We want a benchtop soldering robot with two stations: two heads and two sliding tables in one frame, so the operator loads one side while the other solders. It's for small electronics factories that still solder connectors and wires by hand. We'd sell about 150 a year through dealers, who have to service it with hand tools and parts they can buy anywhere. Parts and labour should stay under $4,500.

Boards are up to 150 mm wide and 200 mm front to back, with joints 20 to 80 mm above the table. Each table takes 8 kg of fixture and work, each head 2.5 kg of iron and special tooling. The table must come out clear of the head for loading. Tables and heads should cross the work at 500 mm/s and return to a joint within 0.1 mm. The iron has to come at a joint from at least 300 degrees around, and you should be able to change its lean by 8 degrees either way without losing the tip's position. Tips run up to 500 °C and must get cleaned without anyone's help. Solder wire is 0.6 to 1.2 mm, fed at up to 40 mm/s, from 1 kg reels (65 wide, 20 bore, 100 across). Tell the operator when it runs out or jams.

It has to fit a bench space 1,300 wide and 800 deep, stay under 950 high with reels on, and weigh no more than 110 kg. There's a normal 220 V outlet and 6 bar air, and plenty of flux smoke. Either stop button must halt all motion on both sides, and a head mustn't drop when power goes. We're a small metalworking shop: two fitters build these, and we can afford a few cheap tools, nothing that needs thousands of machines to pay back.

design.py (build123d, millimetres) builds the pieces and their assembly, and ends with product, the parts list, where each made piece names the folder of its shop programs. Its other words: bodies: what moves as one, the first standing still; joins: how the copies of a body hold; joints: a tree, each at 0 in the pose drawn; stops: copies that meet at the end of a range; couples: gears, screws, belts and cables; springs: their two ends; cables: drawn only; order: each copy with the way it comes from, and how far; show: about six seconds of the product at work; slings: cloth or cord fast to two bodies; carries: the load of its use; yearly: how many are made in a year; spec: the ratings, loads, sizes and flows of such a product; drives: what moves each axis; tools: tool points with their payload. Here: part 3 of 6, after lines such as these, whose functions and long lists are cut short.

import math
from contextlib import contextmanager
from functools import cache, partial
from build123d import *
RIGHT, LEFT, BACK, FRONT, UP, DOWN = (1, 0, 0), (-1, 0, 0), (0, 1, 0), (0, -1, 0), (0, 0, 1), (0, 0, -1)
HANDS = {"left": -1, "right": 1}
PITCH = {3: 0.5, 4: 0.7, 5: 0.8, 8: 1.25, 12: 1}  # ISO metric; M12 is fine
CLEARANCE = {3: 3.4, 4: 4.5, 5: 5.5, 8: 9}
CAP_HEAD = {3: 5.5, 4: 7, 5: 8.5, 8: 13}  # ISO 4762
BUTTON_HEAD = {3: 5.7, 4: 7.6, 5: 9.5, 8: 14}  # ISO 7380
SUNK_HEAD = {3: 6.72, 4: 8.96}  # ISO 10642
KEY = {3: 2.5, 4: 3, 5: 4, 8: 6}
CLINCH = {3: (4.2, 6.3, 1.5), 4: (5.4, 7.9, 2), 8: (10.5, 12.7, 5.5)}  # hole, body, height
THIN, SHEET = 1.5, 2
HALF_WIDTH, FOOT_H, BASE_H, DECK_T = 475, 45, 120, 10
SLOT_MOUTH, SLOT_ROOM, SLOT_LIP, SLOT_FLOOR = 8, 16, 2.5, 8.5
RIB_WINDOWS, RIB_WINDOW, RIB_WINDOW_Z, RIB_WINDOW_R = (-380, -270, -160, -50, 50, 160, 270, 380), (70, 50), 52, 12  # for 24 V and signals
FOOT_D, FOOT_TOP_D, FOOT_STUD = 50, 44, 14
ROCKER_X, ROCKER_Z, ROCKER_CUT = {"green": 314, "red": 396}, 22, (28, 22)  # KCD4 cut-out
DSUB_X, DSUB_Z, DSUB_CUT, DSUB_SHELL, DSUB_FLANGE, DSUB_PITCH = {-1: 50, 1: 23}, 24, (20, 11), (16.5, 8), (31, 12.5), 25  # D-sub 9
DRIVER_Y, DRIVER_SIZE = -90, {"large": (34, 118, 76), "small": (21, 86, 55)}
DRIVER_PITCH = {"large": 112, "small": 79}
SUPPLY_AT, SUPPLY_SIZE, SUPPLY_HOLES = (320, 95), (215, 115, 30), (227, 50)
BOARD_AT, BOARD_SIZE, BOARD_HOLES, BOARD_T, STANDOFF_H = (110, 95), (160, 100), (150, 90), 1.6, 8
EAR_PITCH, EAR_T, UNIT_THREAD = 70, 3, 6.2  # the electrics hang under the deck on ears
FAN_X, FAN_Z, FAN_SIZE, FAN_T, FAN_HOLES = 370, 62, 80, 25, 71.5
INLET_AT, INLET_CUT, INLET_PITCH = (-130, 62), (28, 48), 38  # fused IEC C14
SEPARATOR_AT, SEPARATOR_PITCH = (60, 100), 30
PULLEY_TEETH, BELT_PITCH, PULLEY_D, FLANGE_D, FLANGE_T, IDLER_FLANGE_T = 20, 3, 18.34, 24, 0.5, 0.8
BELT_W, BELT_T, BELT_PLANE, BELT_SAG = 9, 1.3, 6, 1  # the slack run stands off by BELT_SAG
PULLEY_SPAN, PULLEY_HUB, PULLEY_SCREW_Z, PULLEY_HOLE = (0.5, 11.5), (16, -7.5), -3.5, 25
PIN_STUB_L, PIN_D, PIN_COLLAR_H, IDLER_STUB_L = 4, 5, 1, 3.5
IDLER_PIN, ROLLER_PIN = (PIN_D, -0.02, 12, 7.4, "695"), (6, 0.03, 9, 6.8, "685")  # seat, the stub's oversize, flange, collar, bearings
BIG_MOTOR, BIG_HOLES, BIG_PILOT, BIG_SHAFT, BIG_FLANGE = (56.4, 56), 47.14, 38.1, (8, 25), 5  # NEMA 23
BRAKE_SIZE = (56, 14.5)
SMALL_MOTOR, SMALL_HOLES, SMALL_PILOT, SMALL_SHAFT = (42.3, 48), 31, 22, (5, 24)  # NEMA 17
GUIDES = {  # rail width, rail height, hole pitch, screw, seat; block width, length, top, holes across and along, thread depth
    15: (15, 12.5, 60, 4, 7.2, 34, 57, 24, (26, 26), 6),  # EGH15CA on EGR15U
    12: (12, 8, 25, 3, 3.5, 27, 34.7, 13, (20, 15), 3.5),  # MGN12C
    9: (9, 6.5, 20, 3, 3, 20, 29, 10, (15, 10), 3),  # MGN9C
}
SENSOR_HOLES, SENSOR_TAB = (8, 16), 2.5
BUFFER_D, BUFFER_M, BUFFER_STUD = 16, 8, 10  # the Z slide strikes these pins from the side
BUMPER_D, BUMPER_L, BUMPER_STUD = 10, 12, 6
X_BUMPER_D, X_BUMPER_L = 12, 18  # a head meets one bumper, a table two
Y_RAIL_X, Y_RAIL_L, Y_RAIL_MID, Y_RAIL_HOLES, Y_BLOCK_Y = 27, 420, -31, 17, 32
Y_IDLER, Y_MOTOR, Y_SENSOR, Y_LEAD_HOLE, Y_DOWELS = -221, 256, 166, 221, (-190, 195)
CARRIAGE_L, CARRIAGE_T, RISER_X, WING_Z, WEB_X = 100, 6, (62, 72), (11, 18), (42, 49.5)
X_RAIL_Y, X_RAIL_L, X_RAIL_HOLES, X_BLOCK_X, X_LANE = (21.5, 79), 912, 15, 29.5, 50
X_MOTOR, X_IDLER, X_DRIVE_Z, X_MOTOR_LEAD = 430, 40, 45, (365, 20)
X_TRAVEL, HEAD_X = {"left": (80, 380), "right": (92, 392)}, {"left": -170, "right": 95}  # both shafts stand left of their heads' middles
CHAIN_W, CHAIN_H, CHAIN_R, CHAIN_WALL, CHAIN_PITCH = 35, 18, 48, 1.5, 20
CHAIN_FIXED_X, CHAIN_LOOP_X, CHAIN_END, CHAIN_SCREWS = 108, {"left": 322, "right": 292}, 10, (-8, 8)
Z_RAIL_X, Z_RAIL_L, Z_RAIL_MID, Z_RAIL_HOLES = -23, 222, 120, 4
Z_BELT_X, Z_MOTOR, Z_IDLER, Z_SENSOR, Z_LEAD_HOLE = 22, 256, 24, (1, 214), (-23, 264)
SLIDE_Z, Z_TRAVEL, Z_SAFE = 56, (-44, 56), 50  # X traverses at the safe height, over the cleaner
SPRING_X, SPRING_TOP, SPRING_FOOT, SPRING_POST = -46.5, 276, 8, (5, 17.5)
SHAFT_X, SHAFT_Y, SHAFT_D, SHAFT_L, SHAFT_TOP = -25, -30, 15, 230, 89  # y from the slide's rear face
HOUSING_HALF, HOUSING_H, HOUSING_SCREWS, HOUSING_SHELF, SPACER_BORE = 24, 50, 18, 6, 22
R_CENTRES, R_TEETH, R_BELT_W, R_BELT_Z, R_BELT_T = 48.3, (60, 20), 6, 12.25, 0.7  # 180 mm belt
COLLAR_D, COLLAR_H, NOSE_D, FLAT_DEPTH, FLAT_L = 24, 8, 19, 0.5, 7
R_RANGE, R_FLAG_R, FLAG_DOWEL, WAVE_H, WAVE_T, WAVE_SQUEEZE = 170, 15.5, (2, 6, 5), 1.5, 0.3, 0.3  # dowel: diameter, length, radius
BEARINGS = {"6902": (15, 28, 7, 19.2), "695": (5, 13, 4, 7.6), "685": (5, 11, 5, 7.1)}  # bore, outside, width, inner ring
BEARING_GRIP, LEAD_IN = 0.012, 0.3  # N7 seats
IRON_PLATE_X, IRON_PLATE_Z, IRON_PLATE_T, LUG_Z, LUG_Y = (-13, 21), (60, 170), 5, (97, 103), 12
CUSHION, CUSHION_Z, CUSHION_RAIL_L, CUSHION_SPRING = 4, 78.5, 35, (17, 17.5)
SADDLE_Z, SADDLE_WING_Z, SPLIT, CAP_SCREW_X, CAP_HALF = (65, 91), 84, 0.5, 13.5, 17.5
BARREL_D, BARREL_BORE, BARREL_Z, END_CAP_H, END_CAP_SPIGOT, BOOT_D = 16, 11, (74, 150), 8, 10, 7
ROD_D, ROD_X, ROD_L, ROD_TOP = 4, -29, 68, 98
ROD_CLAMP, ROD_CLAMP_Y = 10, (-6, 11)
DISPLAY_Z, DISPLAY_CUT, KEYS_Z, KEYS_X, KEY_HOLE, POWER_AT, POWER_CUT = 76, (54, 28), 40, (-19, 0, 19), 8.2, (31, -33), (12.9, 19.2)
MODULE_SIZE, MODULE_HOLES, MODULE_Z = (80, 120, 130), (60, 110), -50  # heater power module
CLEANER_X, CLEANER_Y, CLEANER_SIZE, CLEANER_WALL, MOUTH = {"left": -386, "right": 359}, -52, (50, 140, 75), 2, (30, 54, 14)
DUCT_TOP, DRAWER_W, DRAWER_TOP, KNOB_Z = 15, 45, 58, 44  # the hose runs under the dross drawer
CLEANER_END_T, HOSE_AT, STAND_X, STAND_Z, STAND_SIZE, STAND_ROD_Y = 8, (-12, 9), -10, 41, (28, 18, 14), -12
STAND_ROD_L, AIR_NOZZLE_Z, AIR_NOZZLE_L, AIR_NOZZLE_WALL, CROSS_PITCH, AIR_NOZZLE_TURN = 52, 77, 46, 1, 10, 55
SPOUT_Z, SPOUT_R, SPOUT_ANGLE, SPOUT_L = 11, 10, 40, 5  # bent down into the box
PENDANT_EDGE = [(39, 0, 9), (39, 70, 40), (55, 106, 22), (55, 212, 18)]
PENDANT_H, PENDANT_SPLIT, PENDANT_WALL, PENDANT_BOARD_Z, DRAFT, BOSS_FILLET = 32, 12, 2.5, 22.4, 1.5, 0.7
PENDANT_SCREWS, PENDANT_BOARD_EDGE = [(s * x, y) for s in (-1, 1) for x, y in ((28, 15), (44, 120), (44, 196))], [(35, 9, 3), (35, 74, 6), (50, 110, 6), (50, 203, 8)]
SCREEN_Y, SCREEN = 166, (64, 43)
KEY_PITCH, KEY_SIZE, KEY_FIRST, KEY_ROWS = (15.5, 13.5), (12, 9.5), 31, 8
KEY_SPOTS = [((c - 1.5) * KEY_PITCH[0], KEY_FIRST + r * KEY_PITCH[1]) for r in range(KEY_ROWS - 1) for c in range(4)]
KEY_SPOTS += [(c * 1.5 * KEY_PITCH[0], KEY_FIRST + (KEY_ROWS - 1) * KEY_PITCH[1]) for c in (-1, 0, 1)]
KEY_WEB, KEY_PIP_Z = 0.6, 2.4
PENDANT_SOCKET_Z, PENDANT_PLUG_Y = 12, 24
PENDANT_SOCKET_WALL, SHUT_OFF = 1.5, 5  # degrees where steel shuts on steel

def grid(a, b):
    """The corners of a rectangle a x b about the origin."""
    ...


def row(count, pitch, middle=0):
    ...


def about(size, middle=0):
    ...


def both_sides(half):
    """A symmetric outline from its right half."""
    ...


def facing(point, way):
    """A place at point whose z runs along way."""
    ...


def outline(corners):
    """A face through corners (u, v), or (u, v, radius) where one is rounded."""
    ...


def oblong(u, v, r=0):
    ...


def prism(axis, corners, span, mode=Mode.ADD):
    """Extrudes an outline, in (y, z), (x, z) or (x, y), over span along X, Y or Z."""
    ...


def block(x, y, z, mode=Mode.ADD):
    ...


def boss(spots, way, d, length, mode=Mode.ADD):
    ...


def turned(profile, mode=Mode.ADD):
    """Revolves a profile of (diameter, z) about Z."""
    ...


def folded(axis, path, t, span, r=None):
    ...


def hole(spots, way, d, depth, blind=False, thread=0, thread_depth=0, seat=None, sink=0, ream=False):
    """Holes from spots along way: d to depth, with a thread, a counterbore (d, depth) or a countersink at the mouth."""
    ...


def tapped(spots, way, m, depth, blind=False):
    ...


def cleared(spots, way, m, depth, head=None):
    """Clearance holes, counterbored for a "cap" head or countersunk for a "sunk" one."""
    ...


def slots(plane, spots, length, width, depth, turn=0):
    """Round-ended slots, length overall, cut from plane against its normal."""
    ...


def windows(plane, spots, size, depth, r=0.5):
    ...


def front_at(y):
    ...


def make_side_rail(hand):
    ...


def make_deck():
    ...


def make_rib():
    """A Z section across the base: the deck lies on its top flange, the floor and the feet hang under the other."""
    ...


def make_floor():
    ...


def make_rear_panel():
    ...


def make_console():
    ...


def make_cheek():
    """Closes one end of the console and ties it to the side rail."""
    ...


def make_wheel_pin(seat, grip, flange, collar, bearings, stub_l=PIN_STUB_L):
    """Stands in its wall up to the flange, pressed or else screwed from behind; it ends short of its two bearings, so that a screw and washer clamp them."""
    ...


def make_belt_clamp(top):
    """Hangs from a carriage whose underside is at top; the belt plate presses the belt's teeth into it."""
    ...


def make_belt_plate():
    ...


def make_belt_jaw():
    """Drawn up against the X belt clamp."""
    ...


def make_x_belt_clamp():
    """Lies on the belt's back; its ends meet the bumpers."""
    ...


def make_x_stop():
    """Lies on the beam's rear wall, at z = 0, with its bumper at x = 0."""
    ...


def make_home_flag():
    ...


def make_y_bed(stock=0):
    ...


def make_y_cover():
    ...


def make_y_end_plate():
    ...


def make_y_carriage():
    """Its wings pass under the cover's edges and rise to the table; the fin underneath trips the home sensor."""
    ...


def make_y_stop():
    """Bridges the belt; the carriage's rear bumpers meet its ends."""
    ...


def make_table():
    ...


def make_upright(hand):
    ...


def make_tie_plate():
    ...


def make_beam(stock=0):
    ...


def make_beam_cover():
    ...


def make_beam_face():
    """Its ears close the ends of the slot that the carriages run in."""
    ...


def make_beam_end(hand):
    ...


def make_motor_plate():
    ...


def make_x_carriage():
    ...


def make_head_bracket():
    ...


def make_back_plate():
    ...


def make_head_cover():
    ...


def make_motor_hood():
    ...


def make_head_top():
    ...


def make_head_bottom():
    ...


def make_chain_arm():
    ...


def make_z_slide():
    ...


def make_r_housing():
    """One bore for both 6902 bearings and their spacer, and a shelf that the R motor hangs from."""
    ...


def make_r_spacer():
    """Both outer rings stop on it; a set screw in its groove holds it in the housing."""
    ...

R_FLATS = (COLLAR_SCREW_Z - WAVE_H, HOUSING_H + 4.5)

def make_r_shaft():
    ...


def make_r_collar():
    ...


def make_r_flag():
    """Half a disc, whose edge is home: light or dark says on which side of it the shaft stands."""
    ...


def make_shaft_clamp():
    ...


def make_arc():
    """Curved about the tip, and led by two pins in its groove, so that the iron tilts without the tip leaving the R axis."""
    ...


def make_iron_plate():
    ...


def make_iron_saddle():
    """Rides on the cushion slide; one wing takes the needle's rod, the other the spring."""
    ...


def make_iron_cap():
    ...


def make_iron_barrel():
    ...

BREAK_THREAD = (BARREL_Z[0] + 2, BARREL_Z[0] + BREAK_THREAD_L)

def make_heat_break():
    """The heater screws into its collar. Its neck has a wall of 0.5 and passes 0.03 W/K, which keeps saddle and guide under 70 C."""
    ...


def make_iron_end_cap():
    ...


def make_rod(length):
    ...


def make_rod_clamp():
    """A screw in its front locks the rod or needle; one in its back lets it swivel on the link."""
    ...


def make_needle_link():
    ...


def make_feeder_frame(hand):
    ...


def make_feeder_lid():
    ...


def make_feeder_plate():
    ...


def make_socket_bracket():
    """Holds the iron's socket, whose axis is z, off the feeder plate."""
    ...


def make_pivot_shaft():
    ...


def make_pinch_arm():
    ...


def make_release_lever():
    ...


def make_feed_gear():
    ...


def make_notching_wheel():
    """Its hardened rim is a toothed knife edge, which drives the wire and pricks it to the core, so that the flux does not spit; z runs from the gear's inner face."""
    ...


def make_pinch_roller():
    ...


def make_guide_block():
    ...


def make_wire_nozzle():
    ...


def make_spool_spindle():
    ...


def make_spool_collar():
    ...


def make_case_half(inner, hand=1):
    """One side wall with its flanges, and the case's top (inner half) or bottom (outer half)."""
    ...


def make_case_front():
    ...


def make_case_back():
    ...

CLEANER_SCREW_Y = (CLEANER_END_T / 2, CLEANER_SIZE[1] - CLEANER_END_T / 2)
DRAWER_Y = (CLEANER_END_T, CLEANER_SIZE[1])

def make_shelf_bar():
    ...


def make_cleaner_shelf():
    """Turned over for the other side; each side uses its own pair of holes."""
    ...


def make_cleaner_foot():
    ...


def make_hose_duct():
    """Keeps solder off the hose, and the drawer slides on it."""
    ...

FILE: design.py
def make_dross_drawer():
    """Pulls out to the rear; its tall end closes the box."""
    half, (front, rear), roof = DRAWER_W / 2, DRAWER_Y, CLEANER_SIZE[2] - CLEANER_WALL - 0.5
    with BuildPart() as part:
        folded("X", [(front, DRAWER_TOP), (front, DUCT_TOP), (rear, DUCT_TOP), (rear, roof)], THIN, about(DRAWER_W - 4 * THIN - 1))
        folded("Y", [(-half, DRAWER_TOP), (-half, DUCT_TOP), (half, DUCT_TOP), (half, DRAWER_TOP)], THIN, (front + 2 * THIN + 0.5, rear - 2 * THIN - 0.5))
        cleared([(0, rear, KNOB_Z)], FRONT, 4, THIN)
    return part.part


def make_cleaner_box():
    w, length, h = CLEANER_SIZE
    flat, run, drop = MOUTH
    with BuildPart() as part:
        with BuildSketch(front_at(length)):
            with Locations((0, h / 2)):
                RectangleRounded(w, h, 1)
                Rectangle(w - 2 * CLEANER_WALL, h - 2 * CLEANER_WALL, mode=Mode.SUBTRACT)
        extrude(amount=length)
        prism("X", [(-1, h - drop), (flat, h - drop, 12), (run, h), (run, h + 1), (-1, h + 1)], about(w), Mode.SUBTRACT)
        cleared([(0, y, 0) for y in CLEANER_SCREW_Y], UP, 3, CLEANER_WALL)
    return part.part


STAND_SCREWS = [(STAND_X + x, STAND_Z) for x in (-8, 8)]


def make_cleaner_end(front):
    w, _, h = CLEANER_SIZE
    top = h - MOUTH[2] if front else DUCT_TOP - 0.3
    with BuildPart() as part:
        prism("Y", oblong(about(w - 2 * CLEANER_WALL - 0.4), (CLEANER_WALL, top), 1), (0, CLEANER_END_T))
        hole([(HOSE_AT[0], 0, HOSE_AT[1])], BACK, 5, CLEANER_END_T)
        if front:
            tapped([(x, 0, z) for x, z in STAND_SCREWS], BACK, 3, CLEANER_END_T)
        tapped([(0, CLEANER_END_T / 2, CLEANER_WALL)], UP, 3, 9.5, True)
    return part.part


def make_nozzle_stand():
    w, d, h = STAND_SIZE
    with BuildPart() as part:
        block(about(w), (-d, 0), about(h))
        cleared([(x - STAND_X, -d, 0) for x, _ in STAND_SCREWS], BACK, 3, d)
        hole([(0, STAND_ROD_Y, h / 2)], DOWN, ROD_D + 0.1, h)
        tapped([(0, -d, 0)], BACK, 3, d + STAND_ROD_Y - 1)
    return part.part


def make_cross_clamp():
    """Locks on the upright rod at one end and on the air nozzle at the other."""
    with BuildPart() as part:
        block(about(ROD_CLAMP), (-6, CROSS_PITCH + 6), about(ROD_CLAMP))
        hole([(0, 0, ROD_CLAMP / 2)], DOWN, ROD_D + 0.1, ROD_CLAMP)
        hole([(ROD_CLAMP / 2, CROSS_PITCH, 0)], LEFT, ROD_D + 0.1, ROD_CLAMP)
        tapped([(0, -6, 0)], BACK, 3, CROSS_PITCH + 12)
    return part.part


def on_spout(run):
    """The point of the nozzle's axis so far past its bend."""
    sin, cos = math.sin(math.radians(SPOUT_ANGLE)), math.cos(math.radians(SPOUT_ANGLE))
    return 0, SPOUT_R * (cos - 1) - run * sin, SPOUT_Z - SPOUT_R * sin - run * cos


def make_air_nozzle():
    with BuildPart() as part:
        with BuildLine() as path:
            Line((0, 0, AIR_NOZZLE_L), (0, 0, SPOUT_Z))
            TangentArc((0, 0, SPOUT_Z), on_spout(0), tangent=DOWN)
            Line(on_spout(0), on_spout(SPOUT_L))
        with BuildSketch(Plane.XY.offset(AIR_NOZZLE_L)):
            Circle(ROD_D / 2)
            Circle(ROD_D / 2 - AIR_NOZZLE_WALL, mode=Mode.SUBTRACT)
        sweep(path=path.line)
    return part.part


# ================================================================ pendants
def pendant_body(wall=0):
    """The outside of both shells, or with wall the room inside them."""
    length = PENDANT_EDGE[-1][1]
    half = [(x - wall, min(max(y, wall), length - wall) + (wall * 0.2 if 0 < y < length else 0), r + (wall if k == 1 else -wall)) for k, (x, y, r) in enumerate(PENDANT_EDGE)]
    with BuildPart() as part:
        for way, height in ((UP, PENDANT_H - PENDANT_SPLIT), (DOWN, PENDANT_SPLIT)):
            with BuildSketch(Plane(origin=(0, 0, PENDANT_SPLIT), x_dir=(way[2], 0, 0), z_dir=way)) as sketch:
                add(outline(both_sides(half)))
            extrude(sketch.sketch, amount=height - wall, taper=DRAFT)
        fillet(part.faces().sort_by(Axis.Z)[-1].edges(), 7 - wall)
        fillet(part.faces().sort_by(Axis.Z)[0].edges(), 5 - wall)
    return part.part


def drafted(spots, way, d, length, mode=Mode.ADD):
    """Bosses or cored holes that narrow along way from d."""
    with Locations(*[facing(p, way) for p in spots]):
        Cone(d / 2, d / 2 - length * math.tan(math.radians(DRAFT / 2)), length, align=(Align.CENTER, Align.CENTER, Align.MIN), mode=mode)


def round_boss_roots(part, z):
    at_boss = lambda edge: any((edge.arc_center - Vector(*p, z)).length < 0.01 for p in PENDANT_SCREWS)
    fillet(part.edges().filter_by(GeomType.CIRCLE).filter_by(at_boss), BOSS_FILLET)


def pendant_shell(z):
    add(pendant_body())
    add(pendant_body(PENDANT_WALL), mode=Mode.SUBTRACT)
    block((-60, 60), (-1, 220), z, Mode.INTERSECT)


def socket_openings():
    """The D-sub window, whose ends lean from the parting, and the holes of its jack screws."""
    half, (low, high) = DSUB_CUT[0] / 2, about(DSUB_CUT[1], PENDANT_SOCKET_Z)
    narrow = half - DSUB_CUT[1] / 2 * math.tan(math.radians(SHUT_OFF))
    with BuildPart() as part:
        prism("Y", both_sides([(narrow, low, 2), (half, PENDANT_SOCKET_Z), (narrow, high, 2)]), about(2 * PENDANT_WALL))
        boss([(x, -PENDANT_WALL, PENDANT_SOCKET_Z) for x in about(DSUB_PITCH)], BACK, CLEARANCE[3], 2 * PENDANT_WALL)
    return part.part


def socket_cut():
    """The wall is thinned behind the socket's flange, so that the plug goes fully home."""
    windows(front_at(PENDANT_SOCKET_WALL), [(0, PENDANT_SOCKET_Z)], [v + 1 for v in DSUB_FLANGE], PENDANT_WALL, 1.5)
    add(socket_openings(), mode=Mode.SUBTRACT)


def make_pendant_top():
    board_top, roof = PENDANT_BOARD_Z + BOARD_T, PENDANT_H - PENDANT_WALL
    with BuildPart() as part:
        pendant_shell((PENDANT_SPLIT, PENDANT_H))
        drafted([(*p, roof + 0.5) for p in PENDANT_SCREWS], DOWN, 6, roof + 0.5 - board_top)
        round_boss_roots(part, roof)
        boss([(*p, board_top) for p in PENDANT_SCREWS], UP, 2.3, roof - board_top + 1, Mode.SUBTRACT)
        windows(Plane.XY.offset(PENDANT_H), [(0, SCREEN_Y)], SCREEN, PENDANT_WALL, 1.5)
        windows(Plane.XY.offset(PENDANT_H), KEY_SPOTS, [v + 0.8 for v in KEY_SIZE], PENDANT_WALL, 2.4)
        socket_cut()
    return part.part


PENDANT_SEAT_Z = 17  # under the screws' heads


def screw_wells():
    with BuildPart() as part:
        boss([(*p, 0) for p in PENDANT_SCREWS], UP, 3.3, PENDANT_BOARD_Z)
        drafted([(*p, 0) for p in PENDANT_SCREWS], UP, 7.4, PENDANT_SEAT_Z)
        fillet(part.edges().filter_by_position(Axis.Z, PENDANT_SEAT_Z, PENDANT_SEAT_Z).filter_by(lambda edge: edge.radius > 3), BOSS_FILLET)
    return part.part


def make_pendant_bottom():
    with BuildPart() as part:
        pendant_shell((0, PENDANT_SPLIT))
        drafted([(*p, 1) for p in PENDANT_SCREWS], UP, 10.2, PENDANT_BOARD_Z - 1)
        round_boss_roots(part, PENDANT_WALL)
        add(screw_wells(), mode=Mode.SUBTRACT)
        socket_cut()
    return part.part


def make_pendant_board():
    with BuildPart() as part:
        prism("Z", both_sides(PENDANT_BOARD_EDGE), (0, BOARD_T))
        hole([(*p, 0) for p in PENDANT_SCREWS], UP, 3.2, BOARD_T)
    return part.part


def make_motion_board():
    with BuildPart() as part:
        prism("Z", oblong(about(BOARD_SIZE[0]), about(BOARD_SIZE[1]), 2), (0, BOARD_T))
        hole([(*p, 0) for p in grid(*BOARD_HOLES)], UP, 3.2, BOARD_T)
    return part.part


def make_coil(outer, wire, length):
    with BuildPart() as part:
        turned(oblong((outer - 2 * wire, outer), (0, length)))
    return part.part


# ================================================================ bought parts
def thread(male, d, start, end, pitch=None):
    return {"male": male, "d": d, "pitch": pitch or PITCH[d], "from": list(start), "to": list(end)}


def hexagon(flats, z, mode=Mode.ADD):
    prism("Z", [(flats / math.sqrt(3) * math.cos(k * math.pi / 3), flats / math.sqrt(3) * math.sin(k * math.pi / 3)) for k in range(6)], z, mode)


def make_screw(kind, m, length):
    tip = [(0, -length), (0.77 * m, -length), (m, 0.12 * m - length)]
    with BuildPart() as part:
        if kind == "Cap":
            turned(tip + [(m, 0), (CAP_HEAD[m], 0), (CAP_HEAD[m], 0.9 * m), (CAP_HEAD[m] - 0.2 * m, m), (0, m)])
            hexagon(KEY[m], (0.45 * m, m), Mode.SUBTRACT)
        elif kind == "Button":
            turned(tip + [(m, 0), (BUTTON_HEAD[m], 0), (BUTTON_HEAD[m], 0.08 * m), (0.9 * BUTTON_HEAD[m], 0.22 * m), (0.9 * m, 0.55 * m), (0, 0.55 * m)])
            hexagon(0.63 * m, (0.2 * m, m), Mode.SUBTRACT)
        elif kind == "Sunk":
            turned(tip + [(m, (m - SUNK_HEAD[m]) / 2), (SUNK_HEAD[m], 0), (0, 0)])
            hexagon(0.63 * m, (-0.4 * m, 0), Mode.SUBTRACT)
        elif kind == "Set":
            turned(tip + [(m, 0), (0, 0)])
            hexagon(m / 2, (-m / 2, 0), Mode.SUBTRACT)
        elif kind == "Thumb":
            turned(tip + [(m, 0), (8, 0), (8, 3.5), (7, 4), (0, 4)])
        else:
            turned([(0, -length), (0.6, -length), (m, 2.3 - length), (m, 0), (5.5, 0), (5.5, 1.4), (3.6, 2.4), (0, 2.4)])
    return part.part


def make_nut(m, flats, h):
    with BuildPart() as part:
        hexagon(flats, (0, h))
        hole([(0, 0, 0)], UP, m, h)
    return part.part


def make_round(*profile):
    """A bought part that is a plain body of revolution."""
    with BuildPart() as part:
        turned(profile)
    return part.part


def ring(bore, outside, low, high):
    return partial(make_round, *oblong((bore, outside), (low, high)))


def clinch_nut(m):
    shank, body, h = CLINCH[m]
    deep = 1.4 if m == 8 else 0.9
    return partial(make_round, (m, -deep), (shank, -deep), (shank, 0), (body, 0), (body, h), (m, h))


def make_dowel(d, length):
    return make_round((0, 0), (0.8 * d, 0), (d, 0.1 * d), (d, length - 0.1 * d), (0.8 * d, length), (0, length))


def make_wave_spring():
    crest = WAVE_H + WAVE_SQUEEZE - WAVE_T
    wave = [(x, crest * (k // 2 % 2)) for k, x in enumerate((-11, -8, -5.5, -3.5, -1, 1, 3.5, 5.5, 8, 11))]
    with BuildPart() as part:
        prism("Y", wave + [(x, z + WAVE_T) for x, z in reversed(wave)], about(NOSE_D + 2))
        turned(oblong((SHAFT_D + 0.2, NOSE_D), (-1, 2 * WAVE_H)), Mode.INTERSECT)
    return part.part


def make_big_stator(brake=False):
    size, length = BIG_MOTOR
    with BuildPart() as part:
        prism("Z", oblong(about(size), about(size), 4), (-length, 0))
        windows(Plane.XY.offset(-BIG_FLANGE), grid(size, size), (19, 19), length, 4)
        boss([(0, 0, 0)], UP, BIG_PILOT, 1.6)
        hole([(0, 0, 1.6)], DOWN, BIG_SHAFT[0] + 0.1, 21.7)
        hole([(*p, 0) for p in grid(BIG_HOLES, BIG_HOLES)], DOWN, 4, BIG_FLANGE)
        block(about(16), (-size / 2 - 1.5, 1 - size / 2), (3 - length, 13 - length))  # plug
        if brake:
            boss([(0, 0, -length)], DOWN, *BRAKE_SIZE)
    return part.part


def make_small_stator():
    size, length = SMALL_MOTOR
    half = size / 2
    with BuildPart() as part:
        prism("Z", both_sides([(half - 4, -half), (half, 4 - half), (half, half - 4), (half - 4, half)]), (-length, 0))
        boss([(0, 0, 0)], UP, SMALL_PILOT, 2)
        hole([(0, 0, 2)], DOWN, SMALL_SHAFT[0] + 0.1, 22.1)
        hole([(*p, 0) for p in grid(SMALL_HOLES, SMALL_HOLES)], DOWN, 3, 5)
    return part.part


def make_rotor(d, length):
    with BuildPart() as part:
        turned([(0, -20), (d, -20), (d, length - 0.4), (d - 0.8, length), (0, length)])
        block(about(d), (-d, FLAT_DEPTH - d / 2), (3, length), Mode.SUBTRACT)
    return part.part


def toothed_rim(teeth, d, groove, z):
    with BuildSketch(Plane.XY.offset(z[0])) as sketch:
        Circle(d / 2)
        with PolarLocations(d / 2 - groove / 6, teeth, start_angle=180 / teeth):
            Circle(groove / 2, mode=Mode.SUBTRACT)
    extrude(sketch.sketch, amount=z[1] - z[0], dir=UP)


def make_pulley():
    (low, high), (hub, end) = PULLEY_SPAN, PULLEY_HUB
    with BuildPart() as part:
        turned([(0, end), (hub, end), (hub, low), (FLANGE_D, low), (FLANGE_D, low + FLANGE_T), (0, low + FLANGE_T)])
        toothed_rim(PULLEY_TEETH, PULLEY_D, 1.8, (low + FLANGE_T, high - FLANGE_T))
        boss([(0, 0, high)], DOWN, FLANGE_D, FLANGE_T)
        hole([(0, 0, end)], UP, BIG_SHAFT[0], high - end)
        hole([(0, -hub / 2, PULLEY_SCREW_Z)], BACK, 4, hub / 2)
    return part.part


def make_idler():
    (low, high), (_, seat, width, _) = PULLEY_SPAN, BEARINGS["695"]
    with BuildPart() as part:
        toothed_rim(PULLEY_TEETH, PULLEY_D, 1.8, (low + IDLER_FLANGE_T, high - IDLER_FLANGE_T))
        for z, way in ((low, UP), (high, DOWN)):
            boss([(0, 0, z)], way, FLANGE_D, IDLER_FLANGE_T)
        hole([(0, 0, low)], UP, seat - 2, high - low, seat=(seat - BEARING_GRIP, PIN_COLLAR_H + 2 * width - low))
    return part.part


def r_pulley_d(teeth):
    return 2 * teeth / math.pi - 0.5


R_PULLEY_HUB, R_PULLEY_SCREW_Z = {60: 26, 20: 16}, R_FLATS[1] - HOUSING_H


def make_r_pulley(teeth, bore):
    d, hub, (low, high) = r_pulley_d(teeth), R_PULLEY_HUB[teeth], about(R_BELT_W + 1, R_BELT_Z)
    with BuildPart() as part:
        nose = [(0, 0), (NOSE_D, 0), (NOSE_D, 1)] if hub > NOSE_D else [(0, 1)]
        turned(nose + [(hub, 1), (hub, low - FLANGE_T), (d + 4, low - FLANGE_T), (d + 4, low), (0, low)])
        toothed_rim(teeth, d, 1.1, (low, high))
        boss([(0, 0, high)], UP, d + 4, FLANGE_T)
        hole([(0, 0, 0)], UP, bore, high + FLANGE_T)
        hole([(0, -hub / 2, R_PULLEY_SCREW_Z)], BACK, 4, hub / 2)
    return part.part


def make_belt(centres):
    with BuildPart() as part:
        with BuildSketch(Plane.XY.offset(BELT_PLANE - BELT_W / 2)):
            with Locations((-BELT_SAG / 2, 0)):
                SlotCenterToCenter(centres, PULLEY_D + BELT_SAG + 2 * BELT_T, rotation=90)
                SlotCenterToCenter(centres, PULLEY_D + BELT_SAG, rotation=90, mode=Mode.SUBTRACT)
        extrude(amount=BELT_W)
    return part.part


def belt_loop(a, b, centres):
    lean = math.acos((a - b) / centres)
    side = lambda x, r, s: (x + r * math.cos(lean), s * r * math.sin(lean))
    return Face(Wire([Edge.make_three_point_arc(side(0, a, 1), (-a, 0), side(0, a, -1)), Edge.make_line(side(0, a, -1), side(centres, b, -1)),
                      Edge.make_three_point_arc(side(centres, b, -1), (centres + b, 0), side(centres, b, 1)), Edge.make_line(side(centres, b, 1), side(0, a, 1))]))


def make_r_belt():
    a, b = (r_pulley_d(teeth) / 2 for teeth in R_TEETH)
    with BuildPart() as part:
        with BuildSketch(Plane.XY.offset(R_BELT_Z - R_BELT_W / 2)):
            add(belt_loop(a + R_BELT_T, b + R_BELT_T, R_CENTRES))
            add(belt_loop(a, b, R_CENTRES), mode=Mode.SUBTRACT)
        extrude(amount=R_BELT_W)
    return part.part


def rail_waist(size, gap):
    w, h = GUIDES[size][:2]
    x, groove = w / 2 + gap, size / 15
    return both_sides([(x, 0), (x, 0.7 * h - groove), (x - groove, 0.7 * h), (x, 0.7 * h + groove), (x, h + gap)])


def make_rail(size, length, count):
    _, h, pitch, m, seat = GUIDES[size][:5]
    with BuildPart() as part:
        prism("Y", rail_waist(size, 0), about(length))
        hole([(0, y, h) for y in row(count, pitch)], DOWN, CLEARANCE[m], h, seat=(CAP_HEAD[m] + 0.5, h - seat))
    return part.part


def make_guide_block_unit(size):
    _, h, _, m, _, w, length, top, holes, deep = GUIDES[size]
    with BuildPart() as part:
        block(about(w), about(0.7 * length), (0.35 * h, top))
        block(about(w - 1), about(length), (0.35 * h + 0.3, top - 0.6))  # end caps and wipers
        prism("Y", rail_waist(size, 0.04), about(length), Mode.SUBTRACT)
        hole([(*p, top) for p in grid(*holes)], DOWN, m, deep)
    return part.part

def make_sensor():
    with BuildPart() as part:
        block(about(13), about(6), (0, 10))
        block(about(5), about(6), (5, 10), Mode.SUBTRACT)
        block(about(8), (-SENSOR_HOLES[1] - 4, 0), (0, SENSOR_TAB))
        hole([(0, -y, 0) for y in SENSOR_HOLES], UP, 3.2, SENSOR_TAB)
    return part.part


def stud_part(d, h, m, stud):
    return partial(make_round, (0, -stud), (m, -stud), (m, 0), (d, 0), (d, h - 0.5), (d - 1, h), (0, h))


def make_spring_post():
    d, h = SPRING_POST
    with BuildPart() as part:
        turned([(0, -7), (4, -7), (4, 0), (d, 0), (d, h), (d + 3, h), (d + 3, h + 1.5), (0, h + 1.5)])
    return part.part


def make_bush(d):
    with BuildPart() as part:
        turned([(d - 2, -4.5), (d - 0.4, -4.5), (d + 0.4, -2.5), (d, -2.5), (d + 0.4, -1), (d, -1), (d, 0), (d + 3, 0), (d + 3, 1.5), (d - 2, 1.5)])
    return part.part


def make_hex_spacer(flats, h, m, hollow=0):
    with BuildPart() as part:
        hexagon(flats, (0, h))
        boss([(0, 0, 0)], DOWN, m, 6)
        if hollow:
            hole([(0, 0, h)], DOWN, m, hollow)
    return part.part


def make_edge_trim():
    (w, h), r = RIB_WINDOW, RIB_WINDOW_R
    with BuildPart() as part:
        for grow, y in ((2, (-1, 0)), (0, (0, SHEET)), (2, (SHEET, SHEET + 1))):
            prism("Y", oblong(about(w + 2 * grow), about(h + 2 * grow), r + grow), y)
        prism("Y", oblong(about(w - 3), about(h - 3), r - 1.5), (-1, SHEET + 1), Mode.SUBTRACT)
    return part.part


CLIP_BORE, CLIP_TAB, CLIP_AXIS = 7, 1.6, (10, 4.5)


def make_lead_clip():
    x, z = CLIP_AXIS
    with BuildPart() as part:
        block((-4, x), about(8), (0, CLIP_TAB))
        boss([(x, -4, z)], BACK, 2 * z - 0.2, 8)
        boss([(x, -4, z)], BACK, CLIP_BORE, 8, Mode.SUBTRACT)
        cleared([(0, 0, 0)], UP, 3, CLIP_TAB)
    return part.part


def make_air_tee():
    with BuildPart() as part:
        boss([(-14, 0, 0)], RIGHT, 10, 28)
        boss([(0, 0, 0)], BACK, 12, 18)
        boss([(-14, 0, 0)], RIGHT, 4, 28, Mode.SUBTRACT)
        boss([(0, 0, 0)], BACK, 6, 18, Mode.SUBTRACT)
    return part.part


def barbs(cut, panel):
    """The spring catches of a snap-in part, behind a panel that lies under z = 0."""
    for s in (-1, 1):
        x = s * (cut[0] / 2 - 0.2)
        prism("Y", [(x - s, -panel), (x + s * 0.7, -panel), (x, -panel - 5), (x - s, -panel - 5)], about(cut[1] / 2))


def make_snap_case(bezel, cut, depth, panel, well=None):
    with BuildPart() as part:
        prism("Z", oblong(about(bezel[0]), about(bezel[1]), 1), (0, 2.5))
        prism("Z", oblong(about(cut[0] - 0.4), about(cut[1] - 0.4), 0.5), (-depth, 0))
        barbs(cut, panel)
        if well:
            block(about(well[0]), about(well[1]), (1, 2.5), Mode.SUBTRACT)
            for x in about(cut[0] / 2):
                block(about(0.8, x), about(6.3), (-depth - 7, -depth))  # terminals
    return part.part


def make_rocker(w, h):
    with BuildPart() as part:
        prism("Y", [(-w / 2, 1), (w / 2, 1), (w / 2, 7.5, 0.8), (0, 4.2, 10), (-w / 2, 3.2, 0.8)], about(h))
    return part.part


def make_dsub_socket():
    with BuildPart() as part:  # D-sub 9, its flange behind the wall at z = 0
        prism("Z", oblong(about(DSUB_FLANGE[0]), about(DSUB_FLANGE[1]), 1), (-1, 0))
        prism("Z", oblong(about(DSUB_SHELL[0]), about(DSUB_SHELL[1]), 2), (-10, 6))
        boss([(x, 0, 0) for x in about(DSUB_PITCH)], DOWN, 5.5, 5)
        hole([(x, 0, 0) for x in about(DSUB_PITCH)], DOWN, 3, 5)
    return part.part


JACK_H, PLUG_L = 5, 46


def make_jack_screw():
    with BuildPart() as part:
        hexagon(4.8, (0, JACK_H))
        boss([(0, 0, 0)], DOWN, 3, 6)
        hole([(0, 0, JACK_H)], DOWN, 3, 4.2)
    return part.part


def make_dsub_plug():
    with BuildPart() as part:
        prism("Y", both_sides([(16, JACK_H), (16, 22, 1), (8.5, 24, 1), (6.5, 35, 2)]), about(15))
        prism("Z", oblong(about(DSUB_SHELL[0] + 1.6), about(DSUB_SHELL[1] + 1.6), 2.5), (-0.5, JACK_H))
        prism("Z", oblong(about(DSUB_SHELL[0] + 0.2), about(DSUB_SHELL[1] + 0.2), 2), (-0.5, JACK_H), Mode.SUBTRACT)
        turned([(0, 34), (11, 34), (8, PLUG_L), (0, PLUG_L)])
        boss([(x, 0, 21) for x in about(DSUB_PITCH)], UP, 6.4, 20)  # thumb screws
        boss([(x, 0, JACK_H) for x in about(DSUB_PITCH)], DOWN, 3, 3.4)
    return part.part


def make_driver(size):
    w, length, h = DRIVER_SIZE[size]
    with BuildPart() as part:
        block(about(w), about(length), (0, EAR_T))
        block(about(w), about(length - 20), (0, h - 10))
        for y in row(5, (length - 24) / 5):
            block((-w / 2, 3 - w / 2), about(6, y), (4, h), Mode.SUBTRACT)  # heat sink
        block(about(10, w / 4), about(length - 30), (0, h))  # plug-in terminals
        slots(Plane.XY.offset(EAR_T), [(0, y) for y in about(DRIVER_PITCH[size] + 6)], CLEARANCE[4] + 6, CLEARANCE[4], EAR_T, 90)
    return part.part


def make_supply():
    w, d, h = SUPPLY_SIZE
    with BuildPart() as part:
        block(about(w), about(d), (0, h))
        block((-w / 2, 16 - w / 2), about(d - 16), (18, h), Mode.SUBTRACT)  # terminals
        boss([(45, 0, h)], DOWN, 56, 1, Mode.SUBTRACT)  # fan
        for y in about(SUPPLY_HOLES[1]):  # mounting brackets
            block(about(SUPPLY_HOLES[0] + 12), about(16, y), (0, EAR_T))
        cleared([(*p, 0) for p in grid(*SUPPLY_HOLES)], UP, 4, EAR_T)
    return part.part


def make_eared(w, h, top):
    """A unit on a foot with two ears; top is the size of its coil, cover or terminal row."""
    with BuildPart() as part:
        prism("Z", oblong(about(w), about(EAR_PITCH + 12), 2), (0, EAR_T))
        block(about(w), about(EAR_PITCH - 12), (0, h))
        prism("Z", oblong(about(top[0]), about(top[1]), 2), (h, h + top[2]))
        cleared([(0, y, 0) for y in about(EAR_PITCH)], UP, 4, EAR_T)
    return part.part


def make_fan():
    with BuildPart() as part:
        prism("Z", oblong(about(FAN_SIZE), about(FAN_SIZE), 4), (0, FAN_T))
        hole([(0, 0, 0)], UP, FAN_SIZE - 4, FAN_T)
        boss([(0, 0, 0)], UP, 32, 23)
        with PolarLocations(0, 2, angular_range=180):
            Box(FAN_SIZE - 2, 3, 3, align=(Align.CENTER, Align.CENTER, Align.MIN))
        with Locations((0, 0, 13)), PolarLocations(26, 7):
            Box(22, 18, 1, rotation=(40, 0, 0))
        hole([(*p, 0) for p in grid(FAN_HOLES, FAN_HOLES)], UP, 4.4, FAN_T)
    return part.part


def make_inlet():
    with BuildPart() as part:
        prism("Z", oblong(about(INLET_PITCH + 9), about(INLET_CUT[1] + 4), 3), (0, 2.5))
        prism("Z", oblong(about(INLET_CUT[0] - 0.6), about(INLET_CUT[1] - 0.6), 2), (-40, 0))
        prism("Z", both_sides([(8, -20), (12, -15), (12, -3)]), (-14, 2.5), Mode.SUBTRACT)  # IEC 60320 C14
        for x, y in ((-7, -9), (7, -9), (0, -13)):
            block(about(2, x), about(4, y), (-14, -1))
        block(about(22), (6, 17), (0, 4))  # fuse drawer
        cleared([(x, 0, 0) for x in about(INLET_PITCH)], UP, 3, 2.5)
    return part.part


def make_separator():
    with BuildPart() as part:
        block(about(SEPARATOR_PITCH + 14), (0, 2), (-30, 8))
        block(about(40), (2, 42), (-40, -10))
        boss([(0, 22, -40)], DOWN, 32, 45)  # bowl
        boss([(0, 22, -10)], UP, 24, 22)  # pressure knob
        boss([(-28, 22, -25)], RIGHT, 13, 56)  # push-in fittings for 6 mm tube
        cleared([(x, 0, 0) for x in about(SEPARATOR_PITCH)], BACK, 4, 2)
    return part.part


def make_power_module():
    w, d, h = MODULE_SIZE
    with BuildPart() as part:
        block(about(w), (-d, 0), about(h))
        for y in row(9, 12, -d / 2):
            block((w / 2 - 18, w / 2), about(8, y), about(h - 30), Mode.SUBTRACT)  # heat sink
        hole([(x, 0, z) for x, z in grid(*MODULE_HOLES)], FRONT, 4, 8)
    return part.part


def make_keypad():
    roof = PENDANT_H - PENDANT_WALL - PENDANT_BOARD_Z - BOARD_T
    with BuildPart() as part:
        prism("Z", oblong(about(4 * KEY_PITCH[0] + 2), (KEY_FIRST - 8, KEY_SPOTS[-1][1] + 8), 2), (0, roof))
        with BuildSketch(Plane.XY.offset(roof)):
            with Locations(*KEY_SPOTS):
                RectangleRounded(*KEY_SIZE, 2)
        extrude(amount=PENDANT_WALL + 1.5)
        windows(Plane.XY.offset(roof - KEY_WEB), KEY_SPOTS, [v + 1.8 for v in KEY_SIZE], roof - KEY_WEB)
        boss([(*p, KEY_PIP_Z) for p in KEY_SPOTS], UP, 5, roof - KEY_PIP_Z)  # 0.3 clear of the switches
    return part.part


def make_screen():
    roof = PENDANT_H - PENDANT_WALL - PENDANT_BOARD_Z - BOARD_T
    with BuildPart() as part:
        block(about(SCREEN[0] + 8), about(SCREEN[1] + 8, SCREEN_Y), (0, roof))
        prism("Z", oblong(about(SCREEN[0] - 0.4), about(SCREEN[1] - 0.4, SCREEN_Y), 1.5), (roof, roof + PENDANT_WALL - 0.5))
    return part.part


def make_wool():
    with BuildPart() as part:
        prism("Y", oblong(about(DRAWER_W - 2 * THIN - 1), (DUCT_TOP + THIN, KNOB_Z), 4), (CLEANER_END_T + 4, 90))
    return part.part


def make_drag_chain(side):
    """From its fixed end on the beam outward along +x, round the loop and back to the head."""
    loop, back = CHAIN_LOOP_X[side] - CHAIN_FIXED_X, abs(HEAD_X[side]) - CHAIN_FIXED_X - CHAIN_END

    def joints(r):
        run = lambda a, b, z: [(a + (b - a) * k / (n := round(abs(b - a) / CHAIN_PITCH)), z) for k in range(round(abs(b - a) / CHAIN_PITCH))]
        bend = [(loop + r * math.sin(a), CHAIN_R - r * math.cos(a)) for a in (k * math.pi / 6 for k in range(6))]
        return run(-CHAIN_END, loop, CHAIN_R - r) + bend + run(loop, back, CHAIN_R + r) + [(back, CHAIN_R + r)]

    outer, inner, half = CHAIN_R, CHAIN_R - CHAIN_H, CHAIN_W / 2
    with BuildPart() as part:
        for y in ((-half, CHAIN_WALL - half), (half - CHAIN_WALL, half)):
            prism("Y", joints(outer) + joints(inner)[::-1], y)
        for r, inward in ((outer, -CHAIN_WALL), (inner, CHAIN_WALL)):
            skin, under = ([Vector(*p) for p in joints(radius)] for radius in (r, r + inward))
            links = list(zip(skin, skin[1:], under, under[1:]))
            with BuildSketch(front_at(half)) as bars:  # the end links are open on top, for their screws
                for a, b, c, d in links[:-1] if r == outer else links[1:]:
                    add(outline([tuple(p + (q - p) * f)[:2] for p, q, f in ((a, b, 0.07), (a, b, 0.93), (c, d, 0.93), (c, d, 0.07))]))
            extrude(bars.sketch, amount=CHAIN_W, dir=FRONT)
        for x, z in ((0, 0), (back + CHAIN_END, 2 * CHAIN_R - CHAIN_H)):
            cleared([(x, y, z) for y in CHAIN_SCREWS], UP, 3, CHAIN_WALL)
    return part.part


# ================================================================ the list of pieces
AL, PROFILE, BEND_AL, STEEL, TURN_STEEL = "aluminium 6061-T6", "aluminium 6063-T6", "aluminium 5052-H32", "steel DC01", "stainless steel 303"
SILVER, WHITE, GREY, BLACK, ORANGE = "aluminium", "#e9e9e6 paint", "#c9cacb paint", "#151515 paint", "#f08a1c plastic"
PIECES = {}


def made(name, maker, material, finish, **more):
    PIECES[name] = (maker, {"folder": name.lower().replace(" ", "_"), "material": material, "finish": finish, **more})


def bought(name, maker, sold_as, finish=None, grams=None, **more):
    PIECES[name] = (maker, {"bought": sold_as, **({"finish": finish} if finish else {}), **({"grams": grams} if grams else {}), **more})


for side, hand in HANDS.items():
    made(f"Side rail {side}", partial(make_side_rail, hand), PROFILE, SILVER)
    made(f"Upright {side}", partial(make_upright, hand), PROFILE, SILVER)
    made(f"Beam end {side}", partial(make_beam_end, hand), BEND_AL, SILVER)
    made(f"Feeder frame {side}", partial(make_feeder_frame, hand), AL, SILVER)
    made(f"Case inner half {side}", partial(make_case_half, True, hand), STEEL, WHITE)
    links = round((2 * (CHAIN_LOOP_X[side] + CHAIN_END) - CHAIN_FIXED_X - abs(HEAD_X[side]) + math.pi * (CHAIN_R - CHAIN_H / 2)) / CHAIN_PITCH)
    bought(f"Drag chain {side}", partial(make_drag_chain, side), f"drag chain 18 x 35, radius 39, {links} links", "black plastic", material="PA6", flexible=True)
made("Deck", make_deck, AL, SILVER)
made("Rib", make_rib, STEEL, "zinc steel")
made("Floor", make_floor, STEEL, "zinc steel")
made("Rear panel", make_rear_panel, STEEL, WHITE)
made("Console", make_console, STEEL, WHITE)
made("Cheek", make_cheek, AL, SILVER)
made("Idler pin", partial(make_wheel_pin, *IDLER_PIN, IDLER_STUB_L), TURN_STEEL, "stainless steel")
made("Y belt clamp", partial(make_belt_clamp, GUIDES[12][7]), AL, SILVER)
made("Z belt clamp", partial(make_belt_clamp, GUIDES[15][7]), AL, SILVER)
made("X belt clamp", make_x_belt_clamp, AL, SILVER)
made("Belt plate", make_belt_plate, "stainless steel 304", "stainless steel")
made("Belt jaw", make_belt_jaw, AL, SILVER)
made("X stop", make_x_stop, AL, SILVER)
made("Y stop", make_y_stop, AL, SILVER)
made("Home flag", make_home_flag, AL, SILVER)
made("Y bed", make_y_bed, PROFILE, SILVER)
made("Y cover", make_y_cover, PROFILE, SILVER)
made("Y end plate", make_y_end_plate, AL, SILVER)
made("Y carriage", make_y_carriage, AL, SILVER)
made("Table", make_table, AL, SILVER)
made("Tie plate", make_tie_plate, AL, SILVER)
made("Beam", make_beam, PROFILE, SILVER)
made("Beam cover", make_beam_cover, PROFILE, SILVER)
made("Beam face", make_beam_face, BEND_AL, SILVER)
made("Motor plate", make_motor_plate, "mild steel S235", "zinc steel")
made("X carriage", make_x_carriage, AL, SILVER)
made("Head bracket", make_head_bracket, AL, SILVER)
made("Back plate", make_back_plate, AL, SILVER)
made("Head cover", make_head_cover, STEEL, GREY)
made("Motor hood", make_motor_hood, STEEL, GREY)
made("Head top", make_head_top, AL, SILVER)
made("Head bottom", make_head_bottom, AL, SILVER)
made("Chain arm", make_chain_arm, STEEL, "zinc steel")
made("Z slide", make_z_slide, AL, SILVER)
made("R housing", make_r_housing, AL, SILVER)
made("R spacer", make_r_spacer, AL, SILVER)
made("R shaft", make_r_shaft, "hardened shaft steel", "chrome")
made("R collar", make_r_collar, TURN_STEEL, "stainless steel")
made("R flag", make_r_flag, STEEL, "zinc steel")
made("Shaft clamp", make_shaft_clamp, AL, SILVER)
made("Arc", make_arc, AL, SILVER)
made("Iron plate", make_iron_plate, AL, SILVER)
made("Iron saddle", make_iron_saddle, AL, SILVER)
made("Iron cap", make_iron_cap, AL, SILVER)
made("Iron barrel", make_iron_barrel, TURN_STEEL, "stainless steel", threads=[thread(False, 12, (0, 0, BARREL_Z[0]), (0, 0, BREAK_THREAD[1] + 2))])
made("Heat break", make_heat_break, TURN_STEEL, "stainless steel", threads=[thread(True, 12, (0, 0, BREAK_THREAD[0]), (0, 0, BREAK_THREAD[1]))])
made("Iron end cap", make_iron_end_cap, TURN_STEEL, "stainless steel")
made("Needle rod", partial(make_rod, ROD_L), TURN_STEEL, "stainless steel")
made("Rod clamp", make_rod_clamp, AL, SILVER)
made("Needle link", make_needle_link, "stainless steel 304", "stainless steel")
made("Feeder lid", make_feeder_lid, BEND_AL, "#a9abad paint")
made("Feeder plate", make_feeder_plate, AL, SILVER)
made("Socket bracket", make_socket_bracket, STEEL, "zinc steel")
made("Pinch arm", make_pinch_arm, AL, SILVER)
made("Pivot shaft", make_pivot_shaft, TURN_STEEL, "stainless steel")
made("Release lever", make_release_lever, AL, SILVER)
made("Feed gear", make_feed_gear, "brass C360", "brass")
made("Notching wheel", make_notching_wheel, "stainless steel 420", "stainless steel")
made("Pinch roller", make_pinch_roller, TURN_STEEL, "stainless steel")
made("Roller pin", partial(make_wheel_pin, *ROLLER_PIN), TURN_STEEL, "stainless steel")
made("Guide block", make_guide_block, AL, SILVER)
made("Wire nozzle", make_wire_nozzle, TURN_STEEL, "stainless steel")
made("Spool spindle", make_spool_spindle, AL, SILVER)
made("Spool collar", make_spool_collar, AL, SILVER)
made("Case outer half", partial(make_case_half, False), STEEL, WHITE)
made("Case front", make_case_front, STEEL, BLACK)
made("Case back", make_case_back, STEEL, BLACK)
made("Shelf bar", make_shelf_bar, AL, SILVER)
made("Cleaner shelf", make_cleaner_shelf, AL, SILVER)
made("Cleaner box", make_cleaner_box, PROFILE, BLACK)
made("Cleaner foot", make_cleaner_foot, AL, BLACK)
made("Hose duct", make_hose_duct, "stainless steel 304", "stainless steel")
made("Dross drawer", make_dross_drawer, "stainless steel 304", "stainless steel")
made("Cleaner front", partial(make_cleaner_end, True), AL, BLACK)
made("Cleaner back", partial(make_cleaner_end, False), AL, BLACK)
made("Nozzle stand", make_nozzle_stand, AL, SILVER)
made("Stand rod", partial(make_rod, STAND_ROD_L), TURN_STEEL, "stainless steel")
made("Cross clamp", make_cross_clamp, AL, SILVER)
made("Air nozzle", make_air_nozzle, "stainless steel 304", "stainless steel")
made("Pendant top", make_pendant_top, "ABS", "#1c1c1e plastic")
made("Pendant bottom", make_pendant_bottom, "ABS", ORANGE)
made("Pendant board", make_pendant_board, "FR4", "green plastic")
made("Motion board", make_motion_board, "FR4", "green plastic")

SPRING_Y = -GUIDES[15][7] / 2
SPRINGS = {  # outside, wire, fitted length, free length, active coils, ends
    "Balance spring": (11, 1.1, SPRING_TOP - SLIDE_Z - SPRING_FOOT - SPRING_POST[0], 130, 100, "hooks"),  # 3 to 19 N; it eases the motor, and the brake holds the slide
    "Cushion spring": (5.5, 0.45, LUG_Z[0] - SADDLE_WING_Z, 17, 8, "closed"),
    "Pinch spring": (5.5, 0.8, 14, 17.5, 9, "closed"),  # 30 to 38 N at the nip
}
for name, (outer, wire, length, *_) in SPRINGS.items():
    made(name, partial(make_coil, outer, wire, length), "spring steel", "steel")

BIG, SMALL = "stepper motor NEMA 23, 57 x 56, 1.26 N m, 2.8 A, tapped flange", "stepper motor NEMA 17, 42 x 48, 0.5 N m, 1.5 A"
BRAKED = BIG + ", with spring-applied power-off brake 24 V 7 W, 1.3 N m"
BIG_THREADS = [thread(False, 4, (*p, 0), (*p, -BIG_FLANGE)) for p in grid(BIG_HOLES, BIG_HOLES)]
bought("Motor 57", make_big_stator, BIG, "#202022 paint", 680, threads=BIG_THREADS)
bought("Rotor 57", partial(make_rotor, *BIG_SHAFT), BIG, "steel", 18)
bought("Brake motor 57", partial(make_big_stator, True), BRAKED, "#202022 paint", 880, threads=BIG_THREADS)
bought("Brake rotor 57", partial(make_rotor, *BIG_SHAFT), BRAKED, "steel", 18)
bought("Motor 42", make_small_stator, SMALL, "#202022 paint", 345, threads=[thread(False, 3, (*p, 0), (*p, -5)) for p in grid(SMALL_HOLES, SMALL_HOLES)])
bought("Rotor 42", partial(make_rotor, *SMALL_SHAFT), SMALL, "steel", 7)
bought("Pulley", make_pulley, "timing pulley HTD 3M, 20 teeth, bore 8", SILVER, material=AL, threads=[thread(False, 4, (0, -PULLEY_HUB[0] / 2, PULLEY_SCREW_Z), (0, -BIG_SHAFT[0] / 2, PULLEY_SCREW_Z))])
bought("Idler", make_idler, "toothed idler HTD 3M, 20 teeth, bore 13 for two bearings", SILVER, material=AL)
for name, teeth, bore in (("R pulley", R_TEETH[0], SHAFT_D), ("R pinion", R_TEETH[1], SMALL_SHAFT[0])):
    bought(name, partial(make_r_pulley, teeth, bore), f"timing pulley GT2, {teeth} teeth, bore {bore}", SILVER, material=AL,
           threads=[thread(False, 4, (0, -R_PULLEY_HUB[teeth] / 2, R_PULLEY_SCREW_Z), (0, -bore / 2, R_PULLEY_SCREW_Z))])
BELT_CENTRES = {"X": X_MOTOR - X_IDLER, "Y": Y_MOTOR - Y_IDLER, "Z": Z_MOTOR - Z_IDLER}
for axis, centres in BELT_CENTRES.items():
    bought(f"{axis} belt", partial(make_belt, centres), f"open timing belt HTD 3M, 9 wide, steel cord, cut to {round(2 * centres / BELT_PITCH) + PULLEY_TEETH} teeth", "black rubber", material="TPU")
bought("R belt", make_r_belt, "timing belt GT2, 6 wide, 90 teeth", "black rubber", material="rubber")
for axis, size, length, count, sold_as in (("X", 15, X_RAIL_L, X_RAIL_HOLES, "EG15"), ("Y", 12, Y_RAIL_L, Y_RAIL_HOLES, "MGN12"), ("Z", 15, Z_RAIL_L, Z_RAIL_HOLES, "EG15"), ("Cushion", 9, CUSHION_RAIL_L, 2, "MGN9")):
    m, top, holes, deep = GUIDES[size][3], *GUIDES[size][7:]
    bought(f"{axis} rail", partial(make_rail, size, length, count), f"linear guide {sold_as}, {length} long", "steel", material="bearing steel 100Cr6")
    bought(f"{axis} block", partial(make_guide_block_unit, size), f"linear guide {sold_as}, {length} long", "steel", {15: 150, 12: 34, 9: 16}[size],
           threads=[thread(False, m, (*p, top), (*p, top - deep)) for p in grid(*holes)])
for size, (bore, outside, width, inner) in BEARINGS.items():
    for part, seat, race, chamfer_d in (("inner", bore, inner, bore + 0.5), ("outer", outside, inner + 0.1, outside - 0.5)):
        bought(f"Bearing {size} {part}", partial(make_round, (race, 0), (chamfer_d, 0), (seat, 0.25), (seat, width - 0.25), (chamfer_d, width), (race, width)), f"BEARING {size}")
bought("Home sensor", make_sensor, "slotted optical sensor 24 V NPN, 5 mm gap", "black plastic", 4)
BUFFER_H = GUIDES[15][7] + CARRIAGE_T
bought("Buffer", stud_part(BUFFER_D, BUFFER_H, BUFFER_M, BUFFER_STUD), f"urethane-sleeved stop pin {BUFFER_D} x {BUFFER_H}, M{BUFFER_M}, class 10.9", "black plastic", 21,
       threads=[thread(True, BUFFER_M, (0, 0, 0), (0, 0, -BUFFER_STUD))])
bought("Bumper", stud_part(BUMPER_D, BUMPER_L, 4, BUMPER_STUD), f"urethane bumper {BUMPER_D} x {BUMPER_L}, 90 Shore A, M4 stud", "black plastic", 3, threads=[thread(True, 4, (0, 0, 0), (0, 0, -BUMPER_STUD))])
bought("X bumper", stud_part(X_BUMPER_D, X_BUMPER_L, 4, BUMPER_STUD), f"urethane bumper {X_BUMPER_D} x {X_BUMPER_L}, 90 Shore A, M4 stud", "black plastic", 4,
       threads=[thread(True, 4, (0, 0, 0), (0, 0, -BUMPER_STUD))])
bought("Wave spring", make_wave_spring, f"wave spring washer 15.2 x 19, 80 N at {WAVE_H}", "steel", material="spring steel", flexible=True)
bought("Spring post", make_spring_post, "spring anchor post 5 x 19 with head, M4", "steel", 3, threads=[thread(True, 4, (0, 0, 0), (0, 0, -7))])
bought("Foot", partial(make_round, (0, -FOOT_H - SHEET), (FOOT_D - 2, -FOOT_H - SHEET), (FOOT_D, 12 - FOOT_H, 2), (FOOT_TOP_D, 0), (8, 0), (8, FOOT_STUD), (0, FOOT_STUD)),
       "machine foot 50 x 47, M8, rubber pad", "#303030 paint", 160, threads=[thread(True, 8, (0, 0, 0), (0, 0, FOOT_STUD))])
bought("Clinch nut M3", clinch_nut(3), "CLINCH M3")
bought("Clinch nut M4", clinch_nut(4), "CLINCH M4")
bought("Clinch nut M8", clinch_nut(8), "self-clinching nut M8", "zinc steel", 4, material="mild steel S235", threads=[thread(False, 8, (0, 0, CLINCH[8][2]), (0, 0, -1.4))])
bought("Slot spacer", ring(8.4, 14, 0, SLOT_FLOOR - SLOT_LIP), "spacer 8.4 x 14 x 6", "zinc steel", material="mild steel S235")
bought("Standoff", partial(make_hex_spacer, 5.5, STANDOFF_H, 3, 6), f"hexagon spacer 5.5 x {STANDOFF_H}, M3 male and female", "brass", material="brass C360",
       threads=[thread(True, 3, (0, 0, 0), (0, 0, -6)), thread(False, 3, (0, 0, STANDOFF_H), (0, 0, STANDOFF_H - 6))])
bought("Earth stud", ring(0, 4, 0, 12), "STUD M4x12")
bought("Earth lug", ring(4.3, 9, 0, 0.8), "ring terminal M4 for the earth wires", "brass", material="brass C260")
bought("Toothed washer", ring(4.3, 8, 0, 0.5), "toothed lock washer DIN 6798 A 4.3", "steel", material="spring steel")
BOND_T = 0.8
bought("Bonding washer", ring(8.4, 13, 0, BOND_T), "serrated safety washer 8.4 x 13, which bites through the anodising", "steel", material="spring steel")
bought("Nut M4", partial(make_nut, 4, 7, 3.2), "ISO4032 M4")
bought("Nut M3", partial(make_nut, 3, 5.5, 2.4), "ISO4032 M3")
bought("Washer M3", ring(3.2, 7, 0, 0.5), "ISO7089 M3")
bought("Washer M4", ring(4.3, 9, 0, 0.8), "ISO7089 M4")
bought("Push button", partial(make_round, (0, -30), (14, -30), (14, -22), (19, -22), (19, 0), (22, 0), (22, 1), (18, 2.6), (15.5, 2.6), (15.5, 1.2), (14.5, 1.2), (14.5, 2.4), (0, 2.8)),
       "metal push button 19 mm, 24 V 2 A", "chrome", 18, threads=[thread(True, 19, (0, 0, 0), (0, 0, -12), 1)])
bought("Button nut", partial(make_nut, 19, 22, 3), "panel nut M19x1", "steel", 3, threads=[thread(False, 19, (0, 0, 0), (0, 0, 3), 1)])
bought("Stop button", partial(make_round, (0, -32), (15, -32), (15, -14), (16, -14), (16, 0), (20, 0), (20, 9), (29, 10), (30, 17, 3), (15, 21, 15), (0, 21)),
       "emergency stop switch 16 mm, twist to release, 2 NC, 250 V 5 A", "#d81e2c plastic", 22, threads=[thread(True, 16, (0, 0, 0), (0, 0, -12), 1)])
bought("Stop nut", partial(make_nut, 16, 19, 4), "panel nut M16x1", "black plastic", 1, threads=[thread(False, 16, (0, 0, 0), (0, 0, 4), 1)])
for colour, tone in (("red", "#e02a1c plastic"), ("green", "#14805a plastic")):
    sold_as = f"rocker switch KCD4, 2 poles, 250 V 16 A, {colour}"
    bought(f"Switch case {colour}", partial(make_snap_case, (33, 26), ROCKER_CUT, 18, THIN, (22, 17)), sold_as, "black plastic", 12, material="PA6")
    bought(f"Rocker {colour}", partial(make_rocker, 22, 17), sold_as, tone, 2)
bought("Power switch case", partial(make_snap_case, (21, 15), POWER_CUT[::-1], 12, SHEET, (16, 11)), "rocker switch KCD1, 250 V 6 A, red", "black plastic", 4, material="PA6")
bought("Power rocker", partial(make_rocker, 16, 11), "rocker switch KCD1, 250 V 6 A, red", "#e02a1c plastic", 1)
bought("Display", partial(make_snap_case, (58, 32), DISPLAY_CUT, 22, SHEET), "panel temperature controller with LCD and ready contact, 24 V 0.1 A, type K, 1 to 500 C", "#3c4446 plastic", 45, material="ABS")
bought("Key", partial(make_round, (0, -14), (8, -14), (8, 0), (11, 0), (11, 3, 1.5), (0, 3.5)), "panel push button 8 mm, yellow, 24 V", "#e8dc28 plastic", 2, threads=[thread(True, 8, (0, 0, 0), (0, 0, -8), 0.75)])
bought("Key nut", partial(make_nut, 8, 10, 2), "panel nut M8x0.75", "steel", material="mild steel S235", threads=[thread(False, 8, (0, 0, 0), (0, 0, 2), 0.75)])
bought("Heater supply", make_power_module, "high-frequency heater power module 220 V to 48 V 150 W, with 24 V 0.3 A auxiliary output, fuse and thermal cut-out", SILVER, 1100,
       threads=[thread(False, 4, (x, 0, z), (x, -8, z)) for x, z in grid(*MODULE_HOLES)])
bought("Socket", make_dsub_socket, "D-sub 9 panel socket", "steel", 6, threads=[thread(False, 3, (x, 0, 0), (x, 0, -5)) for x in about(DSUB_PITCH)])
bought("Jack screw", make_jack_screw, "D-sub jack screw M3", "steel", 1, threads=[thread(True, 3, (0, 0, 0), (0, 0, -6)), thread(False, 3, (0, 0, JACK_H), (0, 0, JACK_H - 4.2))])
